**Kick-off: gravity-feed paint spray gun**

Car body shops need a hand-held gravity-feed spray gun for base and clear coats. It is in the hand for hours a day, so weight and finger effort matter as much as finish. We plan 20,000 a year.

**Interfaces**
- The air hose ends in a female G 1/4 swivel.
- The paint makers specify a 1.3 mm fluid orifice for these coats.
- Between coats the gun hangs on an 8 mm rail.
- Overnight it is stored in a locker bay 125 mm wide, 200 mm deep and 400 mm high, with its cup on and the hose off.

**Use**
- 600 ml of paint, with the gun held level.
- The cup must breathe without dripping in normal use.
- Spraying pressure is 2.5 bar at the inlet. Shops can supply 400 l/min of free air per gun.
- The hose may stand at 10 bar with the trigger released.
- Air must flow before the paint starts and until after it stops.
- The painter sets paint flow, total air and pattern by hand while holding the gun. Paint flow must close to nothing.
- The pattern runs from a round spot to a flat fan about 300 mm wide, and the fan can be turned through 90 degrees without tools.

**Effort and strength**
- No more than 30 N at the fingers at full pull, at 2.5 bar.
- An 80 N squeeze against the stop must do no damage.
- No more than 550 g without the cup.

**Cleaning**
- The paint path is flushed with ketone and ester thinners between colours, and the outside is wiped with them.
- Each evening the painter takes out the parts that spray the paint and shut it off, with one spanner at most.

Processes, materials and suppliers are open.

**Design reasoning**

**What the hand and the hose ask for**

Two loads size the metal. I take 12 bar in the air passages, above the 10 bar hose, and a 100 N squeeze, above the 80 N asked. The fingers pull about 82 mm below the trigger's pivot. The trigger meets the needle's collar about 31 mm below it, so the needle's stop sees 100 × 82 / 31 = 265 N.

**Where the paint sits**

The cup screws in above the nozzle end and leans back 23 degrees. Upright, its paint, centred about 75 mm up, would sit 75 × sin 23° = 29 mm further from the hand. The lean costs volume: the cup holds about 785 ml to the brim but about 650 ml to its lower lip with the gun level. A slimmer cup, 70 mm inside, would need over 170 mm of height and carry the paint higher. This one is 145 mm tall and 112 mm wide over its lid.

The cup is PP, moulded over a stainless M16 × 1.5 connector. An all-plastic thread of that size sees about 4.4 MPa from 1 kg of cup and paint with the gun on its side. A tenfold knock gives 44 MPa, above PP's yield.

**One forged body with straight air ways**

The body is 6061-T6 aluminium. Stainless would suit the paint but weighs nearly three times as much. A die casting would come nearer to shape, but its pores open when the air ways are drilled and can blister the plating. So the body is drop forged flat, with 4 degrees of draft, then bored, drilled, polished and plated with nickel and chrome. Every passage is a straight drilling from outside. One cross drilling in the neck is closed by a bought M6 screw.

The handle is 18 mm thick because the air valve's M14 × 1 port needs a closed face: (18 − 14) / 2 = 2 mm a side. The hook's mouth is 11 mm, for the 8 mm rail.

**A stainless core for the paint**

A 303 stainless insert is pressed into the head with 0.03 mm of interference and sealant. It carries the nozzle's thread and sealing cone, the paint hole and the needle's packing. From there on, paint and thinner touch only stainless steel and PTFE. The 5 mm drilling that leads down to it from the cup is still in the body's aluminium.

**Air first, paint second**

The air valve sits below the needle, with its own stem against the trigger. A ring-shaped valve round the needle would save a bore. But to match this valve's 7.2 mm bore less its 3.5 mm stem, it needs a 9.4 mm opening round the 7 mm collar, before any seat or wall, and the needle's bore is only 10.5 mm.

The trigger bears on the air stem about 57 mm below the pivot. It moves the stem 1.7 mm before it reaches the collar, so air leads. On release the needle shuts first.

The needle then moves 3.5 mm. The orifice is 2.5 mm long, so the point ends 1 mm clear of it. The needle's tail stops on the floor of the fluid knob, and screwing the knob in shortens the stroke to nothing. If the knob is opened too far, the air stem's foot stops the trigger after 8.1 mm.

The needle spring has about 1.27 N/mm and the air spring 1.3 N/mm. At full pull the needle spring gives 16.7 × 1.27 = 21 N and the air spring 15 × 1.3 = 20 N. At the fingers that is 21 × 31/82 + 20 × 57/82 = 22 N, or about 24 N with 2.5 bar on the stem.

**Two air streams at the cap**

Atomising air leaves by a ring gap between the 2.4 mm nozzle tip and a 3.4 mm bore (4.6 mm²) and by four 0.8 mm face holes (2.0 mm²). Fan air leaves by four 1.5 mm jets in two horns (7.1 mm²). The ring gap is only 0.5 mm wide, so the cap centres on a cone of the nozzle itself, not on the retaining ring's thread. That cone also parts the streams in front. Behind the nozzle's flange a PTFE lip ring does so.

The fan and airflow valves share gland, knob and seal. Each closes a cone on a drilled seat in 3 mm, which is four turns. Slackening the ring a quarter turn frees the cap to turn. A wire clip keeps cap and ring together when they come off.

**Making 20,000 a year**

- Forged: body and air cap. The cap's seat and centre bore are cut in one chucking, and the cap is anodised.
- Turned from stainless bar: nozzle, insert, needle, collar, packing nut and connector. The needle is then ground.
- Turned from aluminium and hard anodised: rear bush, air valve body, stem guide, glands and inlet. They need room for the layer on the threads and in the reamed bores.
- Turned from aluminium: ring, knobs and valve stems.
- Pressed from 1.5 mm S355 sheet: the trigger, one thickness throughout, with its holes pierced after forming.
- Moulded: cup, lid and vent in PP, and the HDPE poppet over its hardened stem. Undercuts are shallow enough to strip off the core.
- Turned from PTFE: packings, lip ring and slip ring.
- Formed from stainless wire: both springs, the cap clip and the cold-headed trigger stud.
- Bought: four FKM O-rings of 1 mm cord, squeezed 20%, an E-clip and the side screw.

**Order of assembly**

1. Press in the insert; seal in the side screw and air inlet.
2. Build the fan and airflow valves as cartridges and seal them in.
3. Build the air valve, then fit it over its spring.
4. Fit needle packing, packing nut and rear bush.
5. Screw in the nozzle with its lip ring, then the ring, cap and clip as one set.
6. Hang the trigger on its stud.
7. Push in the needle with its collar from behind, then the spring and fluid knob.
8. Fit cup, lid and vent.

**Check against the brief**

- Hose thread and orifice: met, G 1/4 male and 1.3 mm.
- 600 ml held level: met, about 650 ml. An upright cup can be overfilled to 785 ml.
- Breathing without drips: to be tested. Air enters by a 1 × 0.5 mm groove.
- Air use: to be tested. With no losses upstream, 13.6 mm² × 3.5 bar absolute × 11.8 l/min = 560 l/min. The passages must take some of that, or the airflow valve must be turned down to stay within 400.
- 10 bar standing: strength met. Even a 0.8 mm wall round a 13 mm bore, wider than any that stays under pressure, sees 1.2 × 6.5 / 0.8 = 10 MPa at 12 bar, and 6061-T6 yields at about 275 MPa. Leakage is to be tested.
- Air before and after paint: met, 1.7 mm of lead.
- Hand settings: met. Three knobs, and paint flow closes to nothing.
- Pattern: the fan turns 90 degrees by hand, met. Its width is to be tested.
- 30 N at full pull: to be tested. The 24 N leaves 6 N for friction.
- 80 N squeeze: to be tested. At 100 N the needle's shoulder sees 265 / 2.8 mm² = 95 MPa. The trigger's web beside the needle notch is the weak place and needs a proof load.
- 550 g without cup: to be tested. The estimate is 533 g. With the 18 mm body and the steel trigger, brass fittings of about 75 g together would bring the gun to 584 g, 34 g too much. Turned from aluminium, they save 75 × (1 − 2.7 / 8.5) = 51 g. That leaves 584 − 51 = 533 g, only 17 g under the limit, so a gun must be weighed. The threads for the hose and the three knobs wear sooner than in brass and can seize, so they are hard anodised and need a wear test.
- Rail: missed with a full cup. The 11 mm hook mouth takes the rail, but a full cup lifts the gun's centre of mass to about the hook's height and ahead of it, so the gun tips. A holder must come with the gun that clamps to the rail and grips the body, cup upright. Its shape and the force of its clamp have still to be worked out, and the clamp has to be tested against slipping round the rail with a full cup. The model below doesn't have this holder yet, and the gun can't be released without it.
- Locker: met, 112 × 174 × 350 mm overall in a bay of 125 × 200 × 400 mm.
- Evening strip: met. Ring and fluid knob undo by hand, and the nozzle has a 10 mm hexagon.
- Thinners: met for flushing and wiping. The FKM O-rings lie in the dry air ways but swell in ketones and esters, so the gun must not be soaked.

design.py (build123d, millimetres) builds the pieces and their assembly, and ends with product, the parts list, where each made piece names the folder of its shop programs. Its other words: bodies: what moves as one, the first standing still; joins: how the copies of a body hold; joints: a tree, each at 0 in the pose drawn; after: joints that move first; holds_by: the pair that keeps a setting, or hand, or load; flexible: thin and springy; stops: copies that meet at the end of a range; followers: pushed along until they touch; springs: their two ends; order: each copy with the way it comes from, and how far; show: about six seconds of the product at work; stands: false if it is held, hung or bolted down; comes_out: pulls right out; yearly: how many are made in a year; spec: the ratings, loads, sizes and flows of such a product; lead: screwed in along its way; tolerances: datums, sizes and fits that matter, by piece. Part 1 of 2:

FILE: design.py
"""Gravity-feed paint spray gun with a 1.3 mm nozzle and a 600 ml cup."""

import functools
import math
from collections import namedtuple

from build123d import *


# The gun's frame: x runs back along the needle from just behind the retaining ring, z up from the needle.
NEEDLE_HEIGHT = 150

Bore = namedtuple("Bore", "kind d depth point pitch", defaults=(118, 0))
Thread = namedtuple("Thread", "d pitch start end angle", defaults=(60,))
Groove = namedtuple("Groove", "d start end")
Ribs = namedtuple("Ribs", "d count depth")
Spring = namedtuple("Spring", "wire outer coils free fitted")
Port = namedtuple("Port", "x z lean spot bores")  # a faced boss; lean: its axis from upright toward the rear


def drilled(d, depth, point=118):
    return Bore("drill", d, depth, point)


def flat(d, depth):
    return Bore("drill", d, depth, 180)


def reamed(d, depth, point=118):
    return Bore("ream", d, depth, point)


def tapped(d, pitch, depth):
    return Bore("tap", d, depth, 180, pitch)


def sunk(d, angle=90):
    return Bore("spot", d, 0, angle)


def cone(d, angle=118):
    """The length of a point of that angle."""
    return d / 2 / math.tan(math.radians(angle / 2))


def corners(flats):
    """The size of a hexagon across its corners."""
    return flats / math.cos(math.pi / 6)


# Movements
NEEDLE_STROKE, AIR_STROKE, STEM_STROKE = 3.5, 8.1, 3
TRIGGER_SLACK, TRIGGER_PULL = -4.6, 8.45
FINE = 0.75  # pitch of the adjusters, their glands and the packing screws
PLAY, GRIP = 0.06, 0.03  # off a sliding shaft, and on a pressed one
CORD, CORD_GROOVE, CORD_DEPTH = 1, 1.4, 0.8  # O-rings and their grooves
BUSH_RING, CAGE_RING, STEM_RING = 8.5, 10, 5  # bores of the O-rings, which all lie in the dry air ways
SLOT, SLOT_DEPTH = 1.5, 1  # in the paint insert and the stem guide

# Body. Rows: a corner of the parting outline (x, z, radius), and the same corner of the flat side
HALF_WIDTH = 9
STOCK, DRAFT = 1.5, 4
FRAME = [
    (14, 8.5, 2, 20, 12, 1), (26, 38, 2, 28, 28.5, 1), (37, 35, 8, 37, 28.5, 4), (44, 30.5, 6, 46, 26.5, 6),  # neck
    (56, 38.5, 20, 52, 34.5, 3), (71, 48, 2, 60, 33, 2), (68.5, 26, 5, 65, 21, 7),  # root of the hook
    (87, 27.8, 2, 84.5, 23.5, 1), (88.6, 9, 1.5, 86, 5, 3), (101, 9, 2, 98.5, 5, 1),  # fan and needle bosses
    (102, -14.5, 3, 99.3, -18.5, 5), (138, -15, 4, 135, -18.5, 2), (135.5, -28.5, 3, 133, -25.5, 2), (108.5, -35.5, 13, 103, -31, 16),  # tail
    (122.5, -73, 200, 115.5, -73, 200), (136.8, -129.5, 2, 129.5, -127, 1), (97.5, -129.5, 2, 107.5, -127, 1),  # back and butt
    (94, -108, 100, 105, -104, 100), (87.5, -82.5, 5, 101.5, -84, 5), (78, -81, 0.5, 99.5, -80, 0.5), (93.5, -76.5, 4, 100, -74, 2),  # under the finger rest
    (82.5, -35, 4, 87, -30.5, 6), (65.7, -36.8, 2, 68.2, -32.5, 1), (64.5, -13, 3, 67, -13, 3), (63, -10, 3, 66.5, -9, 3),  # air valve boss
    (63, 10, 5, 66.5, 13.5, 8),  # trigger gap
]
HOOK_HALF = 3.5
HOOK = [
    (54, 35, 1, 58, 35, 0.5), (77, 52.5, 11, 77, 50.8, 9.5), (87.5, 46, 7, 86.2, 45.2, 5.5), (87.2, 39, 1.8, 85.9, 40.3, 0.4),
    (83.2, 39, 1.8, 84.5, 40.3, 0.4), (83, 46, 4.5, 84.3, 47.3, 5.8), (70, 46, 8, 68.5, 47.3, 9.3), (68.5, 30, 1, 66.5, 32, 0.5),
]
REST_HALF = 7
REST = [(65.5, -81.3, 1.2, 73, -80.9, 0.4), (99, -74.8, 1, 98, -76.2, 0.4), (99, -79.8, 1, 98, -78.5, 0.4), (66, -84.3, 1.2, 73, -82.2, 0.4)]
HEAD = [  # x, bottom, top, half width, height of the widest line
    (-3, -19.8, 19.8, 19.8, 0), (1, -17.2, 19.5, 18.5, 1.2), (5, -13, 19.5, 16.6, 4), (9, -10.2, 19.6, 15, 7), (13, -9, 19.8, 13.8, 9.5),
    (17, -8.5, 20, 13, 11), (21, -7.9, 20.3, 12.3, 12), (25, -7.3, 20.6, 11.8, 12.7), (29, -6.7, 20.8, 11.5, 13.2), (33, -6.1, 21, 11.2, 13.6),
]
HEAD_FRONT, HEAD_BACK = -9, 30
CUP_BOSS_D, INLET_BOSS_D = 21, 18
PLUG_X, PLUG_Z, PLUG_FACE, PLUG_BOSS_D = 35.5, 16.5, 14, 18
PIVOT_X, PIVOT_Z, STUD_D = 53, 28.5, 5
GRIP_TOP, GRIP_PITCH, GRIP_COUNT, GRIP_DEPTH = -55, 7.7, 9, 0.6

# Bores and air ways of the body
RING_THREAD = Thread(38, 1, HEAD_FRONT, -2.5)
HEAD_RELIEF = Groove(36.4, -2.5, 0.5)
HEAD_LAND = Groove(37.4, 0.5, 3.5)
HEAD_OUTLINE = [(RING_THREAD.d - 1.4, HEAD_FRONT), (RING_THREAD.d, HEAD_FRONT + 0.7), (RING_THREAD.d, HEAD_LAND.end)]
CHAMBER_D, CHAMBER_DEPTH = 23, 5
INSERT_X, INSERT_D, INSERT_SEAT = HEAD_FRONT + CHAMBER_DEPTH, 13, 24
CHAMBER = [(CHAMBER_D + 0.8, HEAD_FRONT), (CHAMBER_D, HEAD_FRONT + 0.7), (CHAMBER_D, INSERT_X), (INSERT_D + 0.4, INSERT_X), (INSERT_D, INSERT_X + 0.5)]
BUSH_D, CAGE_D, AIR_FLOOR = 10.5, 12, 44
FAN_BORE, FAN_DEPTH, FAN_SEAT_D = 9, 43, 5
GLAND_BORE, FLOW_DEPTH, FLOW_SEAT_D = 12 - FINE, 68, 7.5
PAINT_D, WAY_D, WAY_ANGLE = 5, 5, 44
GLAND_TAP = [sunk(12.4), tapped(12, FINE, 6.2)]
# One reamer runs through the head and on across the trigger gap, so that the seats of insert and bush lie in line
NOSE = Port(HEAD_FRONT, 0, -90, 0, [flat(CHAMBER_D - 1, CHAMBER_DEPTH - 0.2), reamed(BUSH_D, 79), reamed(INSERT_D, CHAMBER_DEPTH + INSERT_SEAT, 180)])
BUSH = Port(99.5, 0, 90, 20, [drilled(11, 32), sunk(12.4), tapped(12, 1, 8.5)])
FAN = Port(86, 19, 85, 20, [drilled(GLAND_BORE, 20), *GLAND_TAP, drilled(FAN_BORE, FAN_DEPTH), drilled(FAN_SEAT_D, 50)])
AIR = Port(67, -26, -95, 25, [drilled(13, 14.5), sunk(14.4), flat(11, AIR_FLOOR - 2), flat(9, AIR_FLOOR), reamed(CAGE_D, 21, 180), tapped(14, 1, 8.3)])
FLOW = Port(106, -128, 180, 22, [drilled(GLAND_BORE, FLOW_DEPTH), *GLAND_TAP])
INLET = Port(127.5, -131.5, 165, 25, [drilled(11, 28), sunk(12.4), tapped(12, 1, 15)])
CUP = Port(28, 40, 23, 25, [drilled(14.5, 16), sunk(16.4), drilled(PAINT_D, 40), tapped(16, 1.5, 13.5)])
PLUG_SEAT = Location((PLUG_X, -PLUG_FACE, PLUG_Z), (90, 0, 0))
PLUG_SPOT, PLUG_BORES = 18, [drilled(5, PLUG_FACE), tapped(6, 1, 7.5)]


def seat(port, out=0):
    """The place on a port's axis, so far out from its face."""
    return Location((port.x, 0, port.z), (0, port.lean, 0)) * Pos(0, 0, out)


def slanted(port, aside, length):
    """An air way that enters a port's mouth off its axis, and leaves its wall beyond the fitting's thread."""
    entry = seat(port) * Location((-aside, 0, 0), (0, -WAY_ANGLE, 0))
    return WAY_D, (entry * Pos(0, 0, 5)).position, (entry * Pos(0, 0, -length)).position


AIR_WAYS = [  # diameter, from, to
    (6, (129.7, 0, -130.9), (109, 0, -84.5)),  # inlet to the airflow chamber, through the inlet's port
    (FLOW_SEAT_D, seat(FLOW, -FLOW_DEPTH).position, seat(FLOW, -103).position),  # airflow seat to the room behind the poppet
    slanted(AIR, 3.6, 36),  # cage to the waist of the bush
    slanted(FAN, 2.6, 25),  # fan chamber to the waist
    (4, (HEAD_FRONT, -11, 10.5), (PLUG_X, -4.5, PLUG_Z)),  # horn air
    (4, (HEAD_FRONT + CHAMBER_DEPTH, 7.3, 6), (48.5, 5.2, 16.3)),  # atomising air
]

# Turned pieces: outlines are (diameter, z) from the low end to the high end
# Paint insert, from its front face: a knurl takes the nozzle's torque, the plain land seals on both sides of the paint hole,
# and a key on the press ram enters the notch in its face and sets that hole under the cup
INSERT_LENGTH, INSERT_TAIL, POCKET_D, POCKET_DEPTH = HEAD_BACK - INSERT_X, BUSH_D - PLAY, 7 - FINE, 12.5
INSERT_KNURL = (2, 6)
INSERT = [(12.4, 0), (INSERT_D + GRIP, 0.3), (INSERT_D + GRIP, INSERT_SEAT - 0.6), (12.6, INSERT_SEAT), (INSERT_TAIL, INSERT_SEAT), (INSERT_TAIL, INSERT_LENGTH - 0.5), (9.8, INSERT_LENGTH)]
PAINT_HOLE = (PAINT_D, *[(Location((INSERT_X, 0, 0), (0, 90, 0)).inverse() * seat(CUP, -depth)).position for depth in (35, 42.5)])
HEEL_D, HEEL_DEPTH, HEEL_ANGLE = 9, 11, 60  # the bored cone on which the nozzle seals
HEEL_SEAT = [(HEEL_D, 0), (HEEL_D, HEEL_DEPTH), (6.3, HEEL_DEPTH + cone(HEEL_D - 6.3, HEEL_ANGLE))]
INSERT_FRONT = [sunk(10.3), drilled(HEEL_D - 0.4, HEEL_DEPTH - 0.3), drilled(6.5, 19), drilled(3.8, 22)]
INSERT_TAP = [tapped(10, 1, 9)]
INSERT_BACK = [flat(POCKET_D, POCKET_DEPTH), tapped(7, FINE, 9)]

# Fluid nozzle, from the head's face; only its thread and heel centre it
NOZZLE_TIP, NOZZLE_BORE, NOZZLE_CONE, FLANGE_BACK, NOZZLE_SPIGOT, SPIGOT_BACK = -15.5, 1.3, -6, -1.5, 20.4, 1.5
NOZZLE_HEEL = CHAMBER_DEPTH + HEEL_DEPTH + cone(HEEL_D - 8.4, HEEL_ANGLE)
NOZZLE_END = NOZZLE_HEEL + cone(8.4 - 6.8, HEEL_ANGLE)
NOZZLE_THREAD = Thread(10, 1, 12.5, SPIGOT_BACK + 2)
NOZZLE = [(2.4, NOZZLE_TIP), (2.4, -13), (11.4, -9.5), (11.4, NOZZLE_CONE), (20, NOZZLE_CONE), (CHAMBER_D, NOZZLE_CONE + cone(CHAMBER_D - 20, 90)), (CHAMBER_D, FLANGE_BACK),
          (NOZZLE_SPIGOT, FLANGE_BACK), (NOZZLE_SPIGOT, SPIGOT_BACK - 0.4), (NOZZLE_SPIGOT - 0.4, SPIGOT_BACK), (10, SPIGOT_BACK), (10, 11.7), (8.4, 12.5), (8.4, NOZZLE_HEEL), (6.8, NOZZLE_END)]
ORIFICE, SEAT_D, SEAT_ANGLE = 2.5, 6, 60  # the needle shuts on a cone right behind the orifice; the two are lapped as a pair
SEAT_Z = NOZZLE_TIP + ORIFICE
NEEDLE_SEAT = [(NOZZLE_BORE, NOZZLE_TIP), (NOZZLE_BORE, SEAT_Z), (SEAT_D, SEAT_Z + cone(SEAT_D - NOZZLE_BORE, SEAT_ANGLE)), (SEAT_D, 0)]
NOZZLE_BACK = [drilled(SEAT_D + 0.2, NOZZLE_END + 8.5), drilled(3, NOZZLE_END + 11)]
NOZZLE_FRONT = [drilled(NOZZLE_BORE, 5)]
NOZZLE_FLATS, AIR_HOLES, AIR_HOLE_D, AIR_HOLE_R = 10, 8, 1.8, 8.3

# Separator, on the nozzle's spigot: the atomising air presses its lip onto the chamber's wall and stays apart from the horn air
SEPARATOR = [(CHAMBER_D - 0.8, 0), (CHAMBER_D - 0.6, 3), (CHAMBER_D + 0.16, 4.7), (CHAMBER_D - 0.2, 5)]
SEPARATOR_INSIDE = [(NOZZLE_SPIGOT - 0.08, 0), (NOZZLE_SPIGOT - 0.08, 2.8), (CHAMBER_D - 1, 5)]

# Air cap, forward from its rear face
CAP_X, CAP_D, CAP_FLANGE_D, CAP_FLANGE, CAP_EDGE, CAP_FACE = -13.5, 33, 36, 2.5, 8, 10.5
HORN_TIP, HORN_HALF, HORN_ROOT_R, HORN_TIP_R = 22, 2.9, 7.5, 12.5
CAP = [(CAP_FLANGE_D, 0), (CAP_FLANGE_D, CAP_FLANGE), (CAP_D, CAP_FLANGE), (CAP_D, CAP_EDGE), (CAP_D - 1, HORN_TIP)]
CAP_BORES = [drilled(20, 6.2, 140), reamed(3.4, CAP_FACE + 1)]
CAP_SEAT = [(23, 0), (20, 1.5)]
HORN_FEED_D, HORN_FEED_R, HORN_FEED_DEPTH = 2.8, 13.7, 19
HORN_JET_D, HORN_JETS, JET_ANGLE = 1.5, (15.5, 18.5), 32  # heights on the horn's inner face, and how far they aim forward
FACE_JET_D, FACE_JETS = 0.8, (-5.5, -3.5, 3.5, 5.5)

# Retaining ring, back from its front face
RING_X, RING_LENGTH, RING_D, RING_LIP, RING_RIBS = -19, 17.5, 40, 2, Ribs(42, 84, 0.4)
RING = [(RING_D - 2, 0), (RING_D, 1), (RING_D, 4), (RING_RIBS.d + 0.2, 5), (RING_RIBS.d + 0.2, 14), (RING_D, 15), (RING_D, RING_LENGTH - 0.4), (RING_D - 0.8, RING_LENGTH)]
RING_MOUTH, RING_ROOM = CAP_D + 0.3, CAP_FLANGE_D + 0.5
RING_RELIEF, CAP_CLIP_GROOVE = Groove(38.2, 8, 10), Groove(38, 5.9, 7.1)
RING_INSIDE = [(RING_MOUTH, 0), (RING_MOUTH, RING_LIP), (RING_ROOM, RING_LIP), (RING_ROOM, RING_RELIEF.end), (RING_THREAD.d, RING_RELIEF.end), (RING_THREAD.d, RING_LENGTH)]
CLIP_WIRE, CLIP_BEND, CLIP_GAP = 1, 4.5, 6  # a six-sided wire clip: its corners lie in the groove, its sides behind the cap's flange
CLIP_SIDE = (CAP_CLIP_GROOVE.d - CLIP_WIRE) / 2 - CLIP_BEND + 0.2  # it springs out against the groove's floor
SLIP_RING_D, SLIP_RING = RING_ROOM - 0.2, CAP_X - CAP_FLANGE - RING_X - RING_LIP

# Needle, collar, packing and nut
ROD_D, NEEDLE_TAIL, COLLAR_GRIP = 3.5, 4, 0.025
NEEDLE_SHANK = ROD_D - GRIP
NEEDLE_X = HEAD_FRONT + NOZZLE_TIP  # its point ends flush with the nozzle; it meters the paint and clears the orifice
NEEDLE_POINT = [(0.8, 0), *[(d, ORIFICE + cone(d - NOZZLE_BORE, SEAT_ANGLE)) for d in (1.2, 2.3)], (NEEDLE_SHANK, 7)]
COLLAR_X, COLLAR_LENGTH, COLLAR_BORE, COLLAR_SEAT = 43.2, 32, 7, 8
KNOB_X, KNOB_FLOOR = 98.5, 13.5
NEEDLE_LENGTH = KNOB_X + KNOB_FLOOR - NEEDLE_STROKE - NEEDLE_X
SHOULDER = COLLAR_X + COLLAR_SEAT - NEEDLE_X  # the collar is pressed home against it, and the trigger's pull goes through it
NEEDLE = [*NEEDLE_POINT, (NEEDLE_SHANK, SHOULDER - COLLAR_SEAT + 0.5), (ROD_D + COLLAR_GRIP, SHOULDER - COLLAR_SEAT + 1),
          (ROD_D + COLLAR_GRIP, SHOULDER), (NEEDLE_TAIL, SHOULDER), (NEEDLE_TAIL, NEEDLE_LENGTH - 0.4), (NEEDLE_TAIL - 0.8, NEEDLE_LENGTH)]
COLLAR = [(6.4, 0), (COLLAR_BORE - PLAY, 0.3), (COLLAR_BORE - PLAY, COLLAR_LENGTH - 0.3), (6.4, COLLAR_LENGTH)]
COLLAR_FRONT = [sunk(4), reamed(ROD_D, COLLAR_SEAT + 1.5)]
COLLAR_BACK = [flat(NEEDLE_TAIL + 0.4, COLLAR_LENGTH - COLLAR_SEAT)]
NEEDLE_SPRING = Spring(0.8, 6, 22, 50, KNOB_X + KNOB_FLOOR - COLLAR_X - COLLAR_LENGTH)
PACKING_X, PACKING_LENGTH = HEAD_BACK - POCKET_DEPTH, 3.5
PACKING, PACKING_BORES = [(POCKET_D, 0), (POCKET_D, PACKING_LENGTH)], [sunk(4.2), reamed(ROD_D, PACKING_LENGTH + 1.5)]
NUT_FLATS, NUT_THREAD = 10, Thread(7, FINE, 1.5, 11.5)
NUT = [(5.6, 0), (6, 0.2), (6, 1.5), (7, 2), (7, 13.5), (NUT_FLATS, 13.5), (corners(NUT_FLATS), 14), (corners(NUT_FLATS), 16.5), (NUT_FLATS, 17)]
NUT_BORES = [drilled(3.7, 18)]

# Rear guide bush and fluid knob
BUSH_HEAD, BUSH_FLATS, BUSH_THREAD = 16, 14, Thread(12, 1, -7, -1.5)
BUSH_OUTLINE = [(9.4, -41.5), (10, -41.2), (10, -36.3), (BUSH_D - PLAY, -35.8), (BUSH_D - PLAY, -7.8), (12, -7), (12, 0), (BUSH_HEAD - 0.6, 0), (BUSH_HEAD, 0.3), (BUSH_HEAD, 4.4), (BUSH_HEAD - 1.2, 5)]
BUSH_SEAL = Groove(BUSH_D - 2 * CORD_DEPTH, -34.3, -34.3 + CORD_GROOVE)
BUSH_GROOVES = [BUSH_SEAL, Groove(8.5, -31.5, -7.8), Groove(10.7, -1.5, 0)]
BUSH_BORES = [sunk(9.3), drilled(9 - FINE, 12), reamed(COLLAR_BORE, 47.5), tapped(9, FINE, 10.7)]
KNOB_THREAD = Thread(9, FINE, 0, 13.5)
FLUID_KNOB_RIBS = Ribs(17, 40, 0.3)
FLUID_KNOB = [(8, 0), (9, 0.5), (9, 15.5), (15.4, 15.5), (17.2, 16.4), (17.2, 23.1), (15.4, 24)]
FLUID_KNOB_BORES = [flat(6.5, KNOB_FLOOR)]

# Air valve, outward from the body's face
VALVE_FLATS, VALVE_THREAD, VALVE_SEAT, VALVE_HEAD = 16, Thread(14, 1, -6.8, -1.5), -19, 6
VALVE_CORNERS = 17.2  # turned down, so that the trigger passes over the hexagon however it stands
VALVE = [(11, VALVE_SEAT), (CAGE_D - PLAY, VALVE_SEAT + 1), (CAGE_D - PLAY, -6.8), (12.6, -6.8), (14, -6.1), (14, 0), (VALVE_FLATS, 0), (VALVE_CORNERS, 0.4), (VALVE_CORNERS, VALVE_HEAD - 0.4), (VALVE_FLATS, VALVE_HEAD)]
VALVE_SEAL = Groove(CAGE_D - 2 * CORD_DEPTH, -17.2, -17.2 + CORD_GROOVE)
VALVE_GROOVES = [VALVE_SEAL, Groove(10, -14.3, -6.8), Groove(12.7, -1.5, 0)]
GUIDE_BORE, GUIDE_THREAD = 3.6, Thread(7, FINE, 1.5, VALVE_HEAD)  # the guide screws in from the front, and squeezes the stem's packing
STEM_GUIDE = [*NUT[:4], (GUIDE_THREAD.d, VALVE_HEAD)]
VALVE_BORES = [sunk(8), drilled(7.2, 12), reamed(GUIDE_BORE, 17.5)]
VALVE_FRONT = [sunk(7.3), flat(POCKET_D, VALVE_HEAD + PACKING_LENGTH), tapped(7, FINE, VALVE_HEAD)]
WINDOW_D, WINDOW_AT = 4.5, -10.5
POPPET = [(6.5, -7), (6.7, -4), (8.9, -4), (9, -2), (9, -0.5), (6, 1)]  # from the valve's seat
AIR_STEM_FOOT = AIR_STROKE - AIR_FLOOR - VALVE_SEAT  # it lands on the bore's floor and stops the trigger, however far the fluid knob is opened
AIR_STEM_LENGTH, AIR_STEM_DOME = 60, 1.5
AIR_STEM_KEY = Groove(2.5, -3.5 - AIR_STEM_FOOT, -1.5 - AIR_STEM_FOOT)
AIR_SPRING = Spring(0.8, 8.5, 8, 28, AIR_FLOOR + VALVE_SEAT + POPPET[1][1])

# Fan and airflow valves share gland and knob
GLAND_FLATS, GLAND_THREAD, STEM_D, STEM_STOP = 14, Thread(12, FINE, -5, -1.2), 7, -3.7
GLAND = [(8.4, -11), (8.8, -10.8), (8.8, -5), (11, -5), (12, -4.5), (12, 0), (GLAND_FLATS, 0), (corners(GLAND_FLATS), 0.5), (corners(GLAND_FLATS), 3), (GLAND_FLATS, 3.5)]
GLAND_RELIEF = Groove(10.9, -1.2, 0)
GLAND_INNER = [sunk(7.5, 60), reamed(STEM_D, STEM_STOP - GLAND[0][1], 180)]
GLAND_OUTER = [drilled(6 - FINE, 8), tapped(6, FINE, 8.7)]
KNOB_AT, SPIGOT_D, SPIGOT_LENGTH = 9.5, 4, 5  # the spigot is knurled
STEM_THREAD = Thread(6, FINE, KNOB_AT, STEM_STOP + 1.2)
STEM_SEAL = Groove(STEM_D - 2 * CORD_DEPTH, STEM_STOP - 1 - CORD_GROOVE, STEM_STOP - 1)
STEM_GROOVES = [STEM_SEAL, Groove(5, STEM_STOP, STEM_STOP + 1.2)]
KNOB_RIBS = Ribs(14, 18, 0.4)
KNOB = [(12.4, 0), (14.2, 0.9), (14.2, 6.6), (12.4, 7.5)]
KNOB_BORES = [sunk(4.6), reamed(SPIGOT_D, SPIGOT_LENGTH + 0.5, 180)]

def stem_outline(bar, bore, depth, seat_d):
    """A valve stem whose 60 degree cone meets its seat after the stroke."""
    tip = STEM_STROKE - depth - cone(bore - seat_d) - cone(seat_d - 2.5, 60)
    return [(2.5, tip), (bar, tip + cone(bar - 2.5, 60)), (bar, -12.5), (STEM_D - PLAY, -12), (STEM_D - PLAY, STEM_STOP), (6, STEM_STOP), (6, KNOB_AT - 0.5), (5, KNOB_AT),
            (SPIGOT_D + GRIP, KNOB_AT), (SPIGOT_D + GRIP, KNOB_AT + SPIGOT_LENGTH - 0.5), (3.5, KNOB_AT + SPIGOT_LENGTH)]

FAN_STEM, FLOW_STEM = stem_outline(STEM_D, FAN_BORE, FAN_DEPTH, FAN_SEAT_D), stem_outline(8, GLAND_BORE, FLOW_DEPTH, FLOW_SEAT_D)

# Air inlet: G 1/4 male (ISO 228) with a 60 degree cone for the hose
INLET_FLATS, HOSE_THREAD, INLET_THREAD = 17, Thread(13.16, 1.337, 17.5, 7.5, 55), Thread(12, 1, -13.5, -1.5)
NIPPLE = [(10.6, -13.5), (12, -12.8), (12, 0), (INLET_FLATS, 0), (corners(INLET_FLATS), 0.7), (corners(INLET_FLATS), 4.8), (INLET_FLATS, 5.5), (HOSE_THREAD.d, 5.5), (HOSE_THREAD.d, 16.5), (11.2, 17.5)]
NIPPLE_GROOVES = [Groove(10.7, -1.5, 0), Groove(11.3, 5.5, 7.5)]
NIPPLE_BORES, NIPPLE_INNER = [sunk(10.4, 60), drilled(7, 32)], [drilled(8.5, 9)]

# Trigger, about its pivot
SHEET, TRIGGER_WIDTH, TRIGGER_ROUND = 1.5, 22.5, 7.5
SPINE, SPINE_RADII = [(-12.25, 12), (-12.25, -54.5), (-1.75, -97), (-22, -111.5)], [60, 14]
TRIGGER_SIDE = [(-6.3, 6.3, 6.2), (6.3, 6.3, 6.2), (6.3, -30, 100), (5, -58, 100), (8.5, -90, 30), (4, -103, 12), (-8, -108.3, 15), (-15, -107.3, 0.3), (-19, -102, 0.5), (-16, -34, 0.5), (-6.3, -18.5, 8)]
NOTCH_WIDTH, NOTCH_FLOOR = 4.5, -31.7
STUD_HEAD_D, STUD_HEAD, CLIP_GROOVE = 8.5, 1.5, Groove(4, TRIGGER_WIDTH + 0.45, TRIGGER_WIDTH + 1.2)
STUD = [(STUD_HEAD_D - 1, -STUD_HEAD), (STUD_HEAD_D, 0.5 - STUD_HEAD), (STUD_HEAD_D, 0), (STUD_D - PLAY, 0), (STUD_D - PLAY, TRIGGER_WIDTH + 2.3), (4.3, TRIGGER_WIDTH + 2.6)]

# Cup, lid and vent, up the cup's axis from the boss: (radius, height), but (diameter, height) for the connector
CUP_WALL, CUP_R, CUP_TOP, RIM_R, RIM = 1.8, 48.5, 145, 53, 2
LUGS, LUG_R, LUG_ARC, LUG_FOOT, LID_LEAD, LID_RIB = 6, 54.1, 24, 142, 18, 0.85  # a broken six-start thread, which half a pitch frees
MOUTH, MOUTH_ANGLE = 0.5, 60  # the thread draws the lid's cone into this chamfer
NECK_R, THROAT_R, BOWL_NECK, BOWL_BELLY = 11.3, 7.3, (15.3, 10.8, 18), (46.5, 32, 36)  # the last two: corners with their radii
CONNECTOR_THREAD, CONNECTOR_BORE = Thread(16, 1.5, -11, -2.3), 11
CONNECTOR = [(14, -11), (16, -10), (16, 0), (19, 0), (19, 6), (23, 6), (23, 8)]  # its shoulder seals on the boss, its flange is knurled
CONNECTOR_GROOVES = [Groove(14, -2.3, 0), Groove(17, 2, 4)]
LID_R, LID_WALL, LID_SKIRT, LID_CROWN, LID_GRIPS = 56, 2, 137.5, 155.5, 8
LID_DRAW = 0.6  # room over the rim, in which the lid goes on until its cone is tight
SOCKET_D, SOCKET_MOUTH, SOCKET_BORE, SOCKET_TOP, SOCKET_LEDGE = 13, 9.2, 8.8, 163, 155
VENT_WALL, VENT_TAIL = 1.6, 28
VENT_PLUG, VENT_LEG, VENT_GROOVE = 2.5, 4, 1
VENT_LEVELS = [(157.5, 6, 14, 7.5), (169.5, 12, 8, 5.5)]  # rim and top: height on the axis, slope, radius at the nose and at the tail


def revolved(outline, grooves=()):
    """A turned blank from its (diameter, z) corners, less its grooves."""
    with BuildPart() as blank:
        with BuildSketch(Plane.XZ):
            Polygon((0, outline[0][1]), *[(d / 2, z) for d, z in outline], (0, outline[-1][1]), align=None)
            for d, start, end in grooves:
                with Locations((d / 2, start)):
                    Rectangle(20, end - start, align=Align.MIN, mode=Mode.SUBTRACT)
        revolve(axis=Axis.Z)
    return blank.part


def holes(bores, face=Location()):
    """What drills, reamers and taps take out below a face."""
    tips = [[(0, -b.depth - cone(b.d, b.point))] * (b.point < 180) + [(b.d, -b.depth), (b.d, 0.5)] for b in bores]
    return [face * revolved(tip) for tip in tips]


def top(outline):
    return Pos(0, 0, outline[-1][1])


def bottom(outline):
    return Pos(0, 0, outline[0][1]) * Rot(180, 0, 0)


def way(d, start, end):
    """A drilling from one point to another."""
    run = Vector(end) - Vector(start)
    return holes([drilled(d, run.length)], Plane(start, z_dir=-run).location)


def hexagon(flats):
    with BuildPart() as bar:
        with BuildSketch():
            RegularPolygon(flats / 2, 6, major_radius=False)
        extrude(amount=60, both=True)
    return bar.part


def make_sleeve(outer, inner, length):
    with BuildPart() as sleeve:
        with BuildSketch():
            Circle(outer / 2)
            Circle(inner / 2, mode=Mode.SUBTRACT)
        extrude(amount=length)
    return sleeve.part


def rounded(rows):
    """An outline from its corners (x, y, radius)."""
    with BuildSketch() as outline:
        with BuildLine():
            FilletPolyline(*[(x, y) for x, y, _ in rows], radius=[r for _, _, r in rows], close=True)
        make_face()
    return outline.sketch


def pillow(rows, half):
    """Half of a forged limb: it rounds off from its parting outline to its flat side."""
    with BuildPart() as limb:
        for step in range(7):
            angle = math.radians(14 * step)
            rise, inset = math.sin(angle) / math.sin(math.radians(84)), 0.1 * step / 6 + 0.9 * (1 - math.cos(angle)) / (1 - math.cos(math.radians(84)))
            with BuildSketch(Plane.XZ.offset(half * rise)):
                add(rounded([[a + (b - a) * inset for a, b in zip(row[:3], row[3:])] for row in rows]))
        loft()
    return limb.part


def boss(d, length):
    """Half of a round boss that lies in the parting, with stock and draft on its face."""
    with BuildPart() as half:
        with BuildSketch(Plane.XY.offset(-length)):
            Circle(d / 2)
            split(bisect_by=Plane.XZ)
        extrude(amount=length + 5)
        split(bisect_by=Plane((0, 0, 0.5 - length)).rotated((-DRAFT, 0, 0)))
        split(bisect_by=Plane((0, 0, STOCK + 0.5)).rotated((DRAFT, 0, 0)), keep=Keep.BOTTOM)
        fillet(half.edges().filter_by(GeomType.ELLIPSE).sort_by(Axis.Z)[-1], 1)
    return half.part


def plug_boss():
    with BuildPart() as pad:
        with BuildSketch(Plane.XZ):
            with Locations((PLUG_X, PLUG_Z)):
                Circle(PLUG_BOSS_D / 2)
        extrude(amount=PLUG_FACE + 1.2, taper=DRAFT)
        fillet(pad.edges().sort_by(Axis.Y)[0], 4)
    return pad.part


def head():
    """Half of the head, from the round of the ring to the packing nut."""
    # the bell, the paint tube and the rib over the air ways blend into one form
    with BuildPart() as half:
        for x, low, high, width, mid in HEAD:
            with BuildSketch(Plane.YZ.offset(x)):
                with BuildLine():
                    for end in (low, high):
                        Bezier((0, end), (-width, end), (-width, mid), weights=[1, math.sqrt(0.5), 1])
                    Line((0, high), (0, low))
                make_face()
        loft()
        split(bisect_by=Plane((HEAD_BACK + 0.3, 0, 0), z_dir=(1, -math.tan(math.radians(DRAFT)), 0)), keep=Keep.BOTTOM)
    return half.part


def handle_back(z):
    """Where the back of the handle lies at a height."""
    (x0, z0), (x1, z1) = [row[:2] for row in (FRAME[13:15] if z > FRAME[14][1] else FRAME[14:16])]
    return x0 + (x1 - x0) * (z - z0) / (z1 - z0)


@functools.cache
def make_half_forging():
    with BuildPart() as half:
        add(pillow(FRAME, HALF_WIDTH))
        for z in [GRIP_TOP - k * GRIP_PITCH for k in range(GRIP_COUNT)]:
            with BuildSketch(Plane.XZ):
                with Locations((handle_back(z) + 2 - GRIP_DEPTH, z)):
                    Circle(2)
            revolve(axis=Axis((handle_back(z) - 10.3, 0, 0), (0, 0, -1)), revolution_arc=80, mode=Mode.SUBTRACT)
        for limb, blend in [(seat(CUP) * boss(CUP_BOSS_D, 33), 2.5), (head(), 2), (pillow(HOOK, HOOK_HALF), 1)]:
            add(limb)
            fillet([edge for edge in half.new_edges if edge.center().Y < -0.01], blend)
        add([plug_boss(), pillow(REST, REST_HALF), seat(NOSE) * boss(RING_THREAD.d + 2.4, 9.5), seat(INLET) * boss(INLET_BOSS_D, 6)])
    return half.part


@functools.cache
def make_body():
    with BuildPart() as body:
        add(make_half_forging())
        mirror(about=Plane.XZ)
        turned_off = revolved([(44, HEAD_FRONT - 5), (44, HEAD_LAND.end)]) - revolved(HEAD_OUTLINE, [HEAD_RELIEF, HEAD_LAND])
        add(Rot(0, 90, 0) * turned_off, mode=Mode.SUBTRACT)
        add(holes(NOSE.bores, seat(NOSE)) + [Rot(0, 90, 0) * revolved(CHAMBER)], mode=Mode.SUBTRACT)
        for port in (BUSH, FAN, AIR, FLOW, INLET, CUP):
            add(holes([flat(port.spot, 4)], seat(port, 4)) + holes(port.bores, seat(port)), mode=Mode.SUBTRACT)
        add(holes([flat(PLUG_SPOT, 2)], PLUG_SEAT * Pos(0, 0, 2)) + holes(PLUG_BORES, PLUG_SEAT), mode=Mode.SUBTRACT)
        with Locations(Location((PIVOT_X, 0, PIVOT_Z), (90, 0, 0))):
            Hole(STUD_D / 2)
        for drilling in AIR_WAYS:
            add(way(*drilling), mode=Mode.SUBTRACT)
    return body.part


def make_paint_insert():
    with BuildPart() as insert:
        add(revolved(INSERT))
        add(holes(INSERT_FRONT + INSERT_TAP, bottom(INSERT)) + holes(INSERT_BACK, top(INSERT)), mode=Mode.SUBTRACT)
        add([revolved(HEEL_SEAT), *way(*PAINT_HOLE)], mode=Mode.SUBTRACT)
        Box(INSERT_D, SLOT, SLOT_DEPTH, align=(Align.MAX, Align.CENTER, Align.MIN), mode=Mode.SUBTRACT)
    return insert.part


def make_nozzle():
    with BuildPart() as nozzle:
        add(revolved(NOZZLE))
        add(holes(NOZZLE_BACK, top(NOZZLE)) + [revolved(NEEDLE_SEAT)], mode=Mode.SUBTRACT)
        with PolarLocations(AIR_HOLE_R, AIR_HOLES):
            Hole(AIR_HOLE_D / 2)
        with BuildSketch(Plane.XY.offset(NOZZLE_CONE)):
            Circle(NOZZLE_FLATS)
            RegularPolygon(NOZZLE_FLATS / 2, 6, major_radius=False, rotation=30, mode=Mode.SUBTRACT)
        extrude(amount=-6, mode=Mode.SUBTRACT)
    return nozzle.part


def make_separator():
    with BuildPart() as separator:
        add(revolved(SEPARATOR))
        add(revolved(SEPARATOR_INSIDE), mode=Mode.SUBTRACT)
    return separator.part


def make_cap_forging():
    rim, side = CAP_FLANGE_D / 2 + 1, math.tan(math.radians(DRAFT))
    tip = HORN_TIP + 1
    with BuildPart() as blank:
        with BuildSketch(Plane.XZ):
            with BuildLine():
                FilletPolyline((0, -3.5), (rim, -3.5), (rim + 3.5 * side, 0), (rim - (tip - 3.5) * side, tip), (horn_face(tip), tip), (horn_face(CAP_FACE), CAP_FACE), (0, CAP_FACE), radius=[1, 0, 1, 1, 1.5])
                Line((0, CAP_FACE), (0, -3.5))
            make_face()
        revolve(axis=Axis.Z)
        with BuildSketch(Plane.XZ):  # the cheeks beside the horns
            with BuildLine():
                edge = (rim + 2, CAP_EDGE - 0.8)
                FilletPolyline(edge, (HORN_HALF + 0.7, CAP_FACE + 0.2), (HORN_HALF - 0.1, tip + 1), radius=3.5)
                Polyline((HORN_HALF - 0.1, tip + 1), (edge[0], tip + 1), edge)
            make_face()
            mirror(about=Plane.YZ)
        extrude(amount=rim + 2, both=True, mode=Mode.SUBTRACT)
    return blank.part


def horn_face(z):
    """The radius of the horns' inner faces at a height."""
    return HORN_ROOT_R + (HORN_TIP_R - HORN_ROOT_R) * (z - CAP_FACE) / (HORN_TIP - CAP_FACE)


def cap_drillings():
    """The feed of each horn, its two jets, and the face jets."""
    slope = math.tan(math.radians(JET_ANGLE))
    feeds = [(HORN_FEED_D, (0, s * HORN_FEED_R, 0), (0, s * HORN_FEED_R, HORN_FEED_DEPTH)) for s in (1, -1)]
    jets = [(HORN_JET_D, (0, s * horn_face(z), z), (0, s * (HORN_FEED_R - 0.3), z - slope * (HORN_FEED_R - 0.3 - horn_face(z)))) for s in (1, -1) for z in HORN_JETS]
    return feeds + jets + [(FACE_JET_D, (0, y, CAP_FACE), (0, y, 7)) for y in FACE_JETS]


def make_air_cap():
    with BuildPart() as cap:
        add(make_cap_forging())
        add(revolved(CAP), mode=Mode.INTERSECT)
        add(holes(CAP_BORES, bottom(CAP)) + [revolved(CAP_SEAT)], mode=Mode.SUBTRACT)
        for drilling in cap_drillings():
            add(way(*drilling), mode=Mode.SUBTRACT)
    return cap.part


def ribbed(ribs):
    """The corners of a drawn bar with straight ribs."""
    r, step = ribs.d / 2, 360 / ribs.count
    tooth = [(r - ribs.depth, 0), (r, 0.3), (r, 0.7)]
    return [(radius * math.cos(a := math.radians(step * (k + part))), radius * math.sin(a)) for k in range(ribs.count) for radius, part in tooth]


def ribbed_bar(ribs, length):
    with BuildPart() as bar:
        with BuildSketch():
            Polygon(*ribbed(ribs), align=None)
        extrude(amount=length)
    return bar.part


def make_retaining_ring():
    with BuildPart() as ring:
        add(ribbed_bar(RING_RIBS, RING_LENGTH))
        add(revolved(RING), mode=Mode.INTERSECT)
        add(revolved(RING_INSIDE), mode=Mode.SUBTRACT)
        for d, start, end in (CAP_CLIP_GROOVE, RING_RELIEF):
            add(revolved([(d, start), (d, end)]), mode=Mode.SUBTRACT)
    return ring.part


def clip_corners():
    """The clip's centre line, from one side of its gap round to the other."""
    radius = CLIP_SIDE + corners(CLIP_BEND)
    bends = [Vector(radius, 0).rotate(Axis.Z, 30 + 60 * k) for k in range(6)]
    return [Vector(bends[0].X, CLIP_GAP / 2), *bends, Vector(bends[0].X, -CLIP_GAP / 2)]


def make_cap_clip():
    with BuildPart() as clip:
        with BuildLine() as wire:
            FilletPolyline(*clip_corners(), radius=CLIP_BEND)
        with BuildSketch(Plane(clip_corners()[0], z_dir=(0, 1, 0))):
            Circle(CLIP_WIRE / 2)
        sweep(path=wire.line)
    return clip.part


def make_slip_ring():
    return make_sleeve(SLIP_RING_D, RING_MOUTH, SLIP_RING)


def make_packing():
    with BuildPart() as packing:
        add(revolved(PACKING))
        add(holes(PACKING_BORES, top(PACKING)), mode=Mode.SUBTRACT)
    return packing.part


def make_stem_guide():
    with BuildPart() as guide:
        add(revolved(STEM_GUIDE))
        Hole(GUIDE_BORE / 2)
        with Locations(top(STEM_GUIDE)):
            Box(GUIDE_THREAD.d + 1, SLOT, 2 * SLOT_DEPTH, mode=Mode.SUBTRACT)
    return guide.part


def make_needle():
    return revolved(NEEDLE)


def make_collar():
    with BuildPart() as collar:
        add(revolved(COLLAR))
        add(holes(COLLAR_FRONT, bottom(COLLAR)) + holes(COLLAR_BACK, top(COLLAR)), mode=Mode.SUBTRACT)
    return collar.part


def make_packing_nut():
    with BuildPart() as nut:
        add(revolved(NUT))
        add(hexagon(NUT_FLATS), mode=Mode.INTERSECT)
        add(holes(NUT_BORES, bottom(NUT)), mode=Mode.SUBTRACT)
    return nut.part

def make_guide_bush():
    with BuildPart() as bush:
        add(revolved(BUSH_OUTLINE, BUSH_GROOVES))
        Box(BUSH_FLATS, 20, 100, mode=Mode.INTERSECT)
        add(holes(BUSH_BORES, top(BUSH_OUTLINE)), mode=Mode.SUBTRACT)
    return bush.part


def make_fluid_knob():
    with BuildPart() as knob:
        add(ribbed_bar(FLUID_KNOB_RIBS, FLUID_KNOB[-1][1]))
        add(revolved(FLUID_KNOB), mode=Mode.INTERSECT)
        add(holes(FLUID_KNOB_BORES, bottom(FLUID_KNOB)), mode=Mode.SUBTRACT)
    return knob.part


def make_valve_body():
    with BuildPart() as valve:
        add(revolved(VALVE, VALVE_GROOVES))
        add(hexagon(VALVE_FLATS), mode=Mode.INTERSECT)
        add(holes(VALVE_BORES, bottom(VALVE)) + holes(VALVE_FRONT, top(VALVE)), mode=Mode.SUBTRACT)
        with Locations(Location((0, 0, WINDOW_AT), (90, 0, 0))):
            Hole(WINDOW_D / 2)
    return valve.part


def make_air_stem():
    with BuildPart() as stem:
        add(revolved([(ROD_D, 0), (ROD_D, AIR_STEM_LENGTH)], [AIR_STEM_KEY]))
        fillet(stem.edges().sort_by(Axis.Z)[-1], AIR_STEM_DOME)
    return stem.part


def make_poppet():
    with BuildPart() as poppet:
        add(revolved(POPPET))
        fillet(poppet.edges().filter_by(GeomType.CIRCLE).group_by(Axis.Z)[1].sort_by(SortBy.RADIUS)[0], 0.3)
        add(Pos(0, 0, AIR_STEM_FOOT) * make_air_stem(), mode=Mode.SUBTRACT)
    return poppet.part


def make_gland():
    with BuildPart() as gland:
        add(revolved(GLAND, [GLAND_RELIEF]))
        add(hexagon(GLAND_FLATS), mode=Mode.INTERSECT)
        add(holes(GLAND_INNER, bottom(GLAND)) + holes(GLAND_OUTER, top(GLAND)), mode=Mode.SUBTRACT)
    return gland.part


def make_fan_stem():
    return revolved(FAN_STEM, STEM_GROOVES)


def make_airflow_stem():
    return revolved(FLOW_STEM, STEM_GROOVES)


def make_valve_knob():
    with BuildPart() as knob:
        add(ribbed_bar(KNOB_RIBS, KNOB[-1][1]))
        add(revolved(KNOB), mode=Mode.INTERSECT)
        add(holes(KNOB_BORES, bottom(KNOB)), mode=Mode.SUBTRACT)
    return knob.part


def make_air_inlet():
    with BuildPart() as inlet:
        add(revolved(NIPPLE, NIPPLE_GROOVES))
        add(hexagon(INLET_FLATS), mode=Mode.INTERSECT)
        add(holes(NIPPLE_BORES, top(NIPPLE)) + holes(NIPPLE_INNER, bottom(NIPPLE)), mode=Mode.SUBTRACT)
    return inlet.part


def channel(inset):
    """The trigger's form, open to the rear: its outside, or its inside at one sheet."""
    with BuildPart() as form:
        with BuildLine(Plane.XZ) as spine:
            FilletPolyline(*SPINE, radius=SPINE_RADII)
        with BuildSketch(Plane.XY.offset(SPINE[0][1])) as section:
            with Locations((SPINE[0][0] + inset, 0)):
                Rectangle(30 + inset, TRIGGER_WIDTH - 2 * inset, align=(Align.MIN, Align.CENTER))
            fillet(section.vertices().group_by(Axis.X)[0], TRIGGER_ROUND - inset)
        sweep(path=spine.line)
    return form.part


def make_trigger():
    with BuildPart() as trigger:
        add(channel(0))
        add(channel(SHEET), mode=Mode.SUBTRACT)
        with BuildSketch(Plane.XZ):
            add(rounded(TRIGGER_SIDE))
            Circle(STUD_D / 2 + 0.05, mode=Mode.SUBTRACT)
        extrude(amount=TRIGGER_WIDTH, both=True, mode=Mode.INTERSECT)
        with BuildSketch(Plane.YZ):  # the needle passes here
            with Locations((0, NOTCH_FLOOR + 6)):
                SlotOverall(12, NOTCH_WIDTH, rotation=90)
        extrude(amount=-20, mode=Mode.SUBTRACT)
    return trigger.part


def make_trigger_stud():
    return revolved(STUD, [CLIP_GROOVE])


def make_cup_connector():
    with BuildPart() as connector:
        add(revolved(CONNECTOR, CONNECTOR_GROOVES))
        Hole(CONNECTOR_BORE / 2)
    return connector.part


def lugs(section):
    """The lengths of the lid's thread, from a (radius, height) section."""
    with BuildPart() as lug:
        with BuildLine() as path:
            Helix(LID_LEAD, LID_LEAD * LUG_ARC / 360, LUG_R, center=(0, 0, LUG_FOOT))
        with BuildSketch(Plane.XZ):
            Polygon(*section, align=None)
        sweep(path=path.line, is_frenet=True)
        split(bisect_by=Plane.XY.offset(CUP_TOP - 0.3), keep=Keep.BOTTOM)
    return [Rot(0, 0, (k + 0.5) * 360 / LUGS - LUG_ARC / 2) * lug.part for k in range(LUGS)]


def flank(r):
    """A point of the face on which the threads of cup and lid bear."""
    return r, LUG_FOOT - (LUG_R - r) * math.tan(math.radians(25))


def mouth(z):
    """A point of the cone on which the lid seals."""
    return CUP_R - CUP_WALL + MOUTH + (z - CUP_TOP) * math.tan(math.radians(MOUTH_ANGLE / 2)), z, 0


def make_cup():
    (belly_r, belly_z, belly), w = BOWL_BELLY, CUP_WALL
    outside = [(THROAT_R, 0, 0), (NECK_R, 0, 0), BOWL_NECK, BOWL_BELLY, (CUP_R, CUP_TOP - RIM, 1), (RIM_R, CUP_TOP - RIM, 0), (RIM_R, CUP_TOP, 0)]
    inside = [mouth(CUP_TOP), mouth(CUP_TOP - cone(2 * MOUTH, MOUTH_ANGLE)), (belly_r - w, belly_z + 0.55 * w, belly - w), (10, 9.7, 4), (THROAT_R + 0.2, 9.5, 0), (THROAT_R, 7, 0)]
    root = flank(RIM_R - 0.3)
    with BuildPart() as cup:
        with BuildSketch(Plane.XZ):
            add(rounded(outside + inside))
        revolve(axis=Axis.Z)
        add(lugs([(RIM_R - 1.5, CUP_TOP), (RIM_R - 1.2, root[1]), root, flank(LUG_R), (LUG_R, CUP_TOP)]))
        add(make_cup_connector(), mode=Mode.SUBTRACT)
    return cup.part


def make_lid():
    bore, skirt, under = CUP_R - CUP_WALL, LUG_R + 0.1, CUP_TOP + LID_DRAW
    socket, hole, land = SOCKET_D / 2, SOCKET_BORE / 2, under + CUP_WALL
    outside = [(SOCKET_MOUTH / 2, SOCKET_TOP, 0), (socket - 0.2, SOCKET_TOP, 0.5), (socket, LID_CROWN, 1), (25, LID_CROWN, 90), (bore + 1, land, 3), (LID_R - 0.2, land, 3), (LID_R, LID_SKIRT, 0)]
    lip = [(skirt + 0.1, LID_SKIRT, 0), (skirt, under, 0.5), mouth(under), mouth(CUP_TOP - 1.5), (bore - 0.5, CUP_TOP - 4, 0), (bore - 1.3, CUP_TOP - 4, 0), (bore - 1.5, under + 0.8, 0.6)]
    inside = [(24.6, LID_CROWN - LID_WALL, 90 - LID_WALL), (hole + 0.6, LID_CROWN - LID_WALL, 0.5), (hole + 0.5, SOCKET_LEDGE - 0.6, 0), (hole, SOCKET_LEDGE, 0), (hole, SOCKET_LEDGE + 0.5, 0)]
    root, crest = flank(skirt + 0.4), flank(LUG_R - LID_RIB)
    with BuildPart() as grip:
        with Locations((LID_R - 1.1, 0, LID_SKIRT)):
            Cone(1.7, 1.5, 6.5, align=(Align.CENTER, Align.CENTER, Align.MIN))
        fillet(grip.edges().sort_by(Axis.Z)[-1], 1.2)
        split(bisect_by=Plane.YZ.offset(LID_R - 1.4))
    with BuildPart() as lid:
        with BuildSketch(Plane.XZ):
            add(rounded(outside + lip + inside))
        revolve(axis=Axis.Z)
        add(lugs([root, crest, (crest[0], crest[1] - 0.5), (root[0], crest[1] - 1.8)]))
        with PolarLocations(0, LID_GRIPS, start_angle=180 / LID_GRIPS):
            add(grip.part)
    return lid.part


def vent_plane(level, lower=0):
    return Plane((0, 0, level[0] - lower)).rotated((0, level[1], 0))


def vent_shell(wall):
    """The teardrop of the vent cap, or the room inside it."""
    with BuildPart() as shell:
        for level, lower in zip(VENT_LEVELS, (0, wall)):
            nose, tail = level[2] - 1.1 * wall + 0.4 * lower, level[3] - 1.1 * wall + 0.3 * lower
            lean = (nose - tail) / VENT_TAIL
            across = math.sqrt(1 - lean**2)
            with BuildSketch(vent_plane(level, lower)):
                with BuildLine():
                    front = ThreePointArc((nose * lean, nose * across), (-nose, 0), (nose * lean, -nose * across))
                    back = ThreePointArc((VENT_TAIL + tail * lean, -tail * across), (VENT_TAIL + tail, 0), (VENT_TAIL + tail * lean, tail * across))
                    Line(front @ 1, back @ 0)
                    Line(back @ 1, front @ 0)
                make_face()
        loft()
        fillet(shell.faces().sort_by(Axis.Z)[-1].edges(), 3 - wall)
    return shell.part


def make_vent():
    neck, barb, foot, hip = SOCKET_BORE + 0.12, SOCKET_BORE + 0.6, SOCKET_LEDGE - 2, SOCKET_TOP - VENT_PLUG
    with BuildPart() as post:  # it plugs the socket, and the barbs of its two legs snap under the ledge
        add(revolved([(SOCKET_BORE - 0.6, foot), (barb, SOCKET_LEDGE - 0.7), (barb, SOCKET_LEDGE - 0.36), (neck, SOCKET_LEDGE - 0.07), (SOCKET_MOUTH + 0.06, SOCKET_TOP),
                      (SOCKET_MOUTH + 0.8, SOCKET_TOP), (SOCKET_MOUTH + 1.2, SOCKET_TOP + 10)]))
        add(revolved([(6.6, foot), (6.2, SOCKET_TOP + 10)]), mode=Mode.SUBTRACT)
        with BuildSketch(Plane.XZ):
            Polygon((VENT_LEG / 2 - 0.2, foot), (SOCKET_D, foot), (SOCKET_D, hip), (VENT_LEG / 2, hip), align=None)
            mirror(about=Plane.YZ)
        extrude(amount=SOCKET_D, both=True, mode=Mode.SUBTRACT)
        with Locations((VENT_GROOVE / 2 - SOCKET_MOUTH / 2, 0, SOCKET_TOP + VENT_GROOVE / 2)):  # a narrow groove lets air in and holds drips back
            Box(2, VENT_GROOVE, VENT_PLUG + 1, align=(Align.MAX, Align.CENTER, Align.MAX), mode=Mode.SUBTRACT)
        split(bisect_by=vent_plane(VENT_LEVELS[1], VENT_WALL - 0.2), keep=Keep.BOTTOM)
    with BuildPart() as vent:
        add(vent_shell(0))
        add(vent_shell(VENT_WALL), mode=Mode.SUBTRACT)
        add(post.part)
    return vent.part


def make_spring(spring):
    return make_sleeve(spring.outer, spring.outer - 2 * spring.wire, spring.fitted)


def make_needle_spring():
    return make_spring(NEEDLE_SPRING)


def make_air_spring():
    return make_spring(AIR_SPRING)


def make_o_ring(bore):
    with BuildPart() as ring:
        Torus((bore + CORD) / 2, CORD / 2)
    return ring.part


def make_e_clip():
    with BuildPart() as clip:
        with BuildSketch():
            Circle(4.5)
            Circle(CLIP_GROOVE.d / 2, mode=Mode.SUBTRACT)
            Polygon((0, -1.6), (5, -1.8), (5, 1.8), (0, 1.6), align=None, mode=Mode.SUBTRACT)
        extrude(amount=0.7)
    return clip.part


def make_side_plug():
    with BuildPart() as plug:
        with BuildSketch(Plane.XZ):
            with BuildLine():
                Polyline((2.6, 3.3), (0, 3.3), (0, -6), (2.4, -6), (3, -5.4), (3, 0), (5.25, 0), (5.25, 0.6))
                RadiusArc((5.25, 0.6), (2.6, 3.3), -5.5)
            make_face()
        revolve(axis=Axis.Z)
        with BuildSketch(Plane.XY.offset(3.3)):
            RegularPolygon(2, 6, major_radius=False)
        extrude(amount=-2.1, mode=Mode.SUBTRACT)
    return plug.part


GUN = Pos(0, 0, NEEDLE_HEIGHT)


def on(port, out=0, turn=0):
    return GUN * seat(port, out) * Rot(0, 0, turn)


def along(x, lean=90):
    """A place on the needle's axis, facing the rear."""
    return GUN * Location((x, 0, 0), (0, lean, 0))


def middle(groove):
    return (groove.start + groove.end) / 2


PIVOT = GUN * Pos(PIVOT_X, 0, PIVOT_Z)
STUD_SEAT = PIVOT * Location((0, -TRIGGER_WIDTH / 2, 0), (-90, 0, 0))

if __name__ == "__main__":
    gland, valve_knob, stem_ring = make_gland(), make_valve_knob(), make_o_ring(STEM_RING)
    assembly = Compound(children=[
        GUN * make_body(),  # Body-1
        along(INSERT_X) * make_paint_insert(),  # Paint insert-1
        along(HEAD_FRONT) * make_nozzle(),  # Fluid nozzle-1
        along(HEAD_FRONT + FLANGE_BACK) * make_separator(),  # Separator-1
        along(CAP_X, -90) * make_air_cap(),  # Air cap-1
        along(RING_X + RING_LIP) * make_slip_ring(),  # Slip ring-1
        along(RING_X) * make_retaining_ring(),  # Retaining ring-1
        along(RING_X + middle(CAP_CLIP_GROOVE)) * make_cap_clip(),  # Cap clip-1
        along(PACKING_X) * make_packing(),  # Needle packing-1
        along(PACKING_X + PACKING_LENGTH) * make_packing_nut(),  # Packing nut-1
        along(NEEDLE_X) * make_needle(),  # Needle-1
        along(COLLAR_X) * make_collar(),  # Needle collar-1
        along(COLLAR_X + COLLAR_LENGTH) * make_needle_spring(),  # Needle spring-1
        on(BUSH, 0, -30) * make_guide_bush(),  # Guide bush-1
        on(BUSH, middle(BUSH_SEAL)) * make_o_ring(BUSH_RING),  # Bush O-ring-1
        along(KNOB_X) * make_fluid_knob(),  # Fluid knob-1
        on(AIR) * make_valve_body(),  # Air valve body-1
        on(AIR, middle(VALVE_SEAL)) * make_o_ring(CAGE_RING),  # Cage O-ring-1
        on(AIR, -PACKING_LENGTH) * make_packing(),  # Air stem packing-1
        on(AIR) * make_stem_guide(),  # Stem guide-1
        on(AIR, VALVE_SEAT + AIR_STEM_FOOT) * make_air_stem(),  # Air stem-1
        on(AIR, VALVE_SEAT) * make_poppet(),  # Poppet-1
        on(AIR, -AIR_FLOOR) * make_air_spring(),  # Air valve spring-1
        *[on(port, 0, 30) * gland for port in (FAN, FLOW)],  # Valve gland
        on(FAN) * make_fan_stem(),  # Fan stem-1
        on(FLOW) * make_airflow_stem(),  # Airflow stem-1
        *[on(port, middle(STEM_SEAL)) * stem_ring for port in (FAN, FLOW)],  # Stem O-ring
        *[on(port, KNOB_AT) * valve_knob for port in (FAN, FLOW)],  # Valve knob
        on(INLET, 0, 20) * make_air_inlet(),  # Air inlet-1
        GUN * PLUG_SEAT * make_side_plug(),  # Side plug-1
        PIVOT * make_trigger(),  # Trigger-1
        STUD_SEAT * make_trigger_stud(),  # Trigger stud-1
        STUD_SEAT * Pos(0, 0, CLIP_GROOVE.start) * make_e_clip(),  # E-clip-1
        on(CUP) * make_cup_connector(),  # Cup connector-1
        on(CUP) * make_cup(),  # Cup-1
        on(CUP) * make_lid(),  # Lid-1
        on(CUP) * make_vent(),  # Vent-1
    ])


def at(place):
    return list(place.position)


def out(port, sense=1):
    """The way out of a port."""
    return [sense * math.sin(math.radians(port.lean)), 0, sense * math.cos(math.radians(port.lean))]


def thread(t, male=True):
    return {"male": male, "d": t.d, "pitch": t.pitch, "from": [0, 0, t.start], "to": [0, 0, t.end]}


def taps(bores, face):
    return [{"male": False, "d": b.d, "pitch": b.pitch, "from": at(face), "to": at(face * Pos(0, 0, -b.depth))} for b in bores if b.pitch]
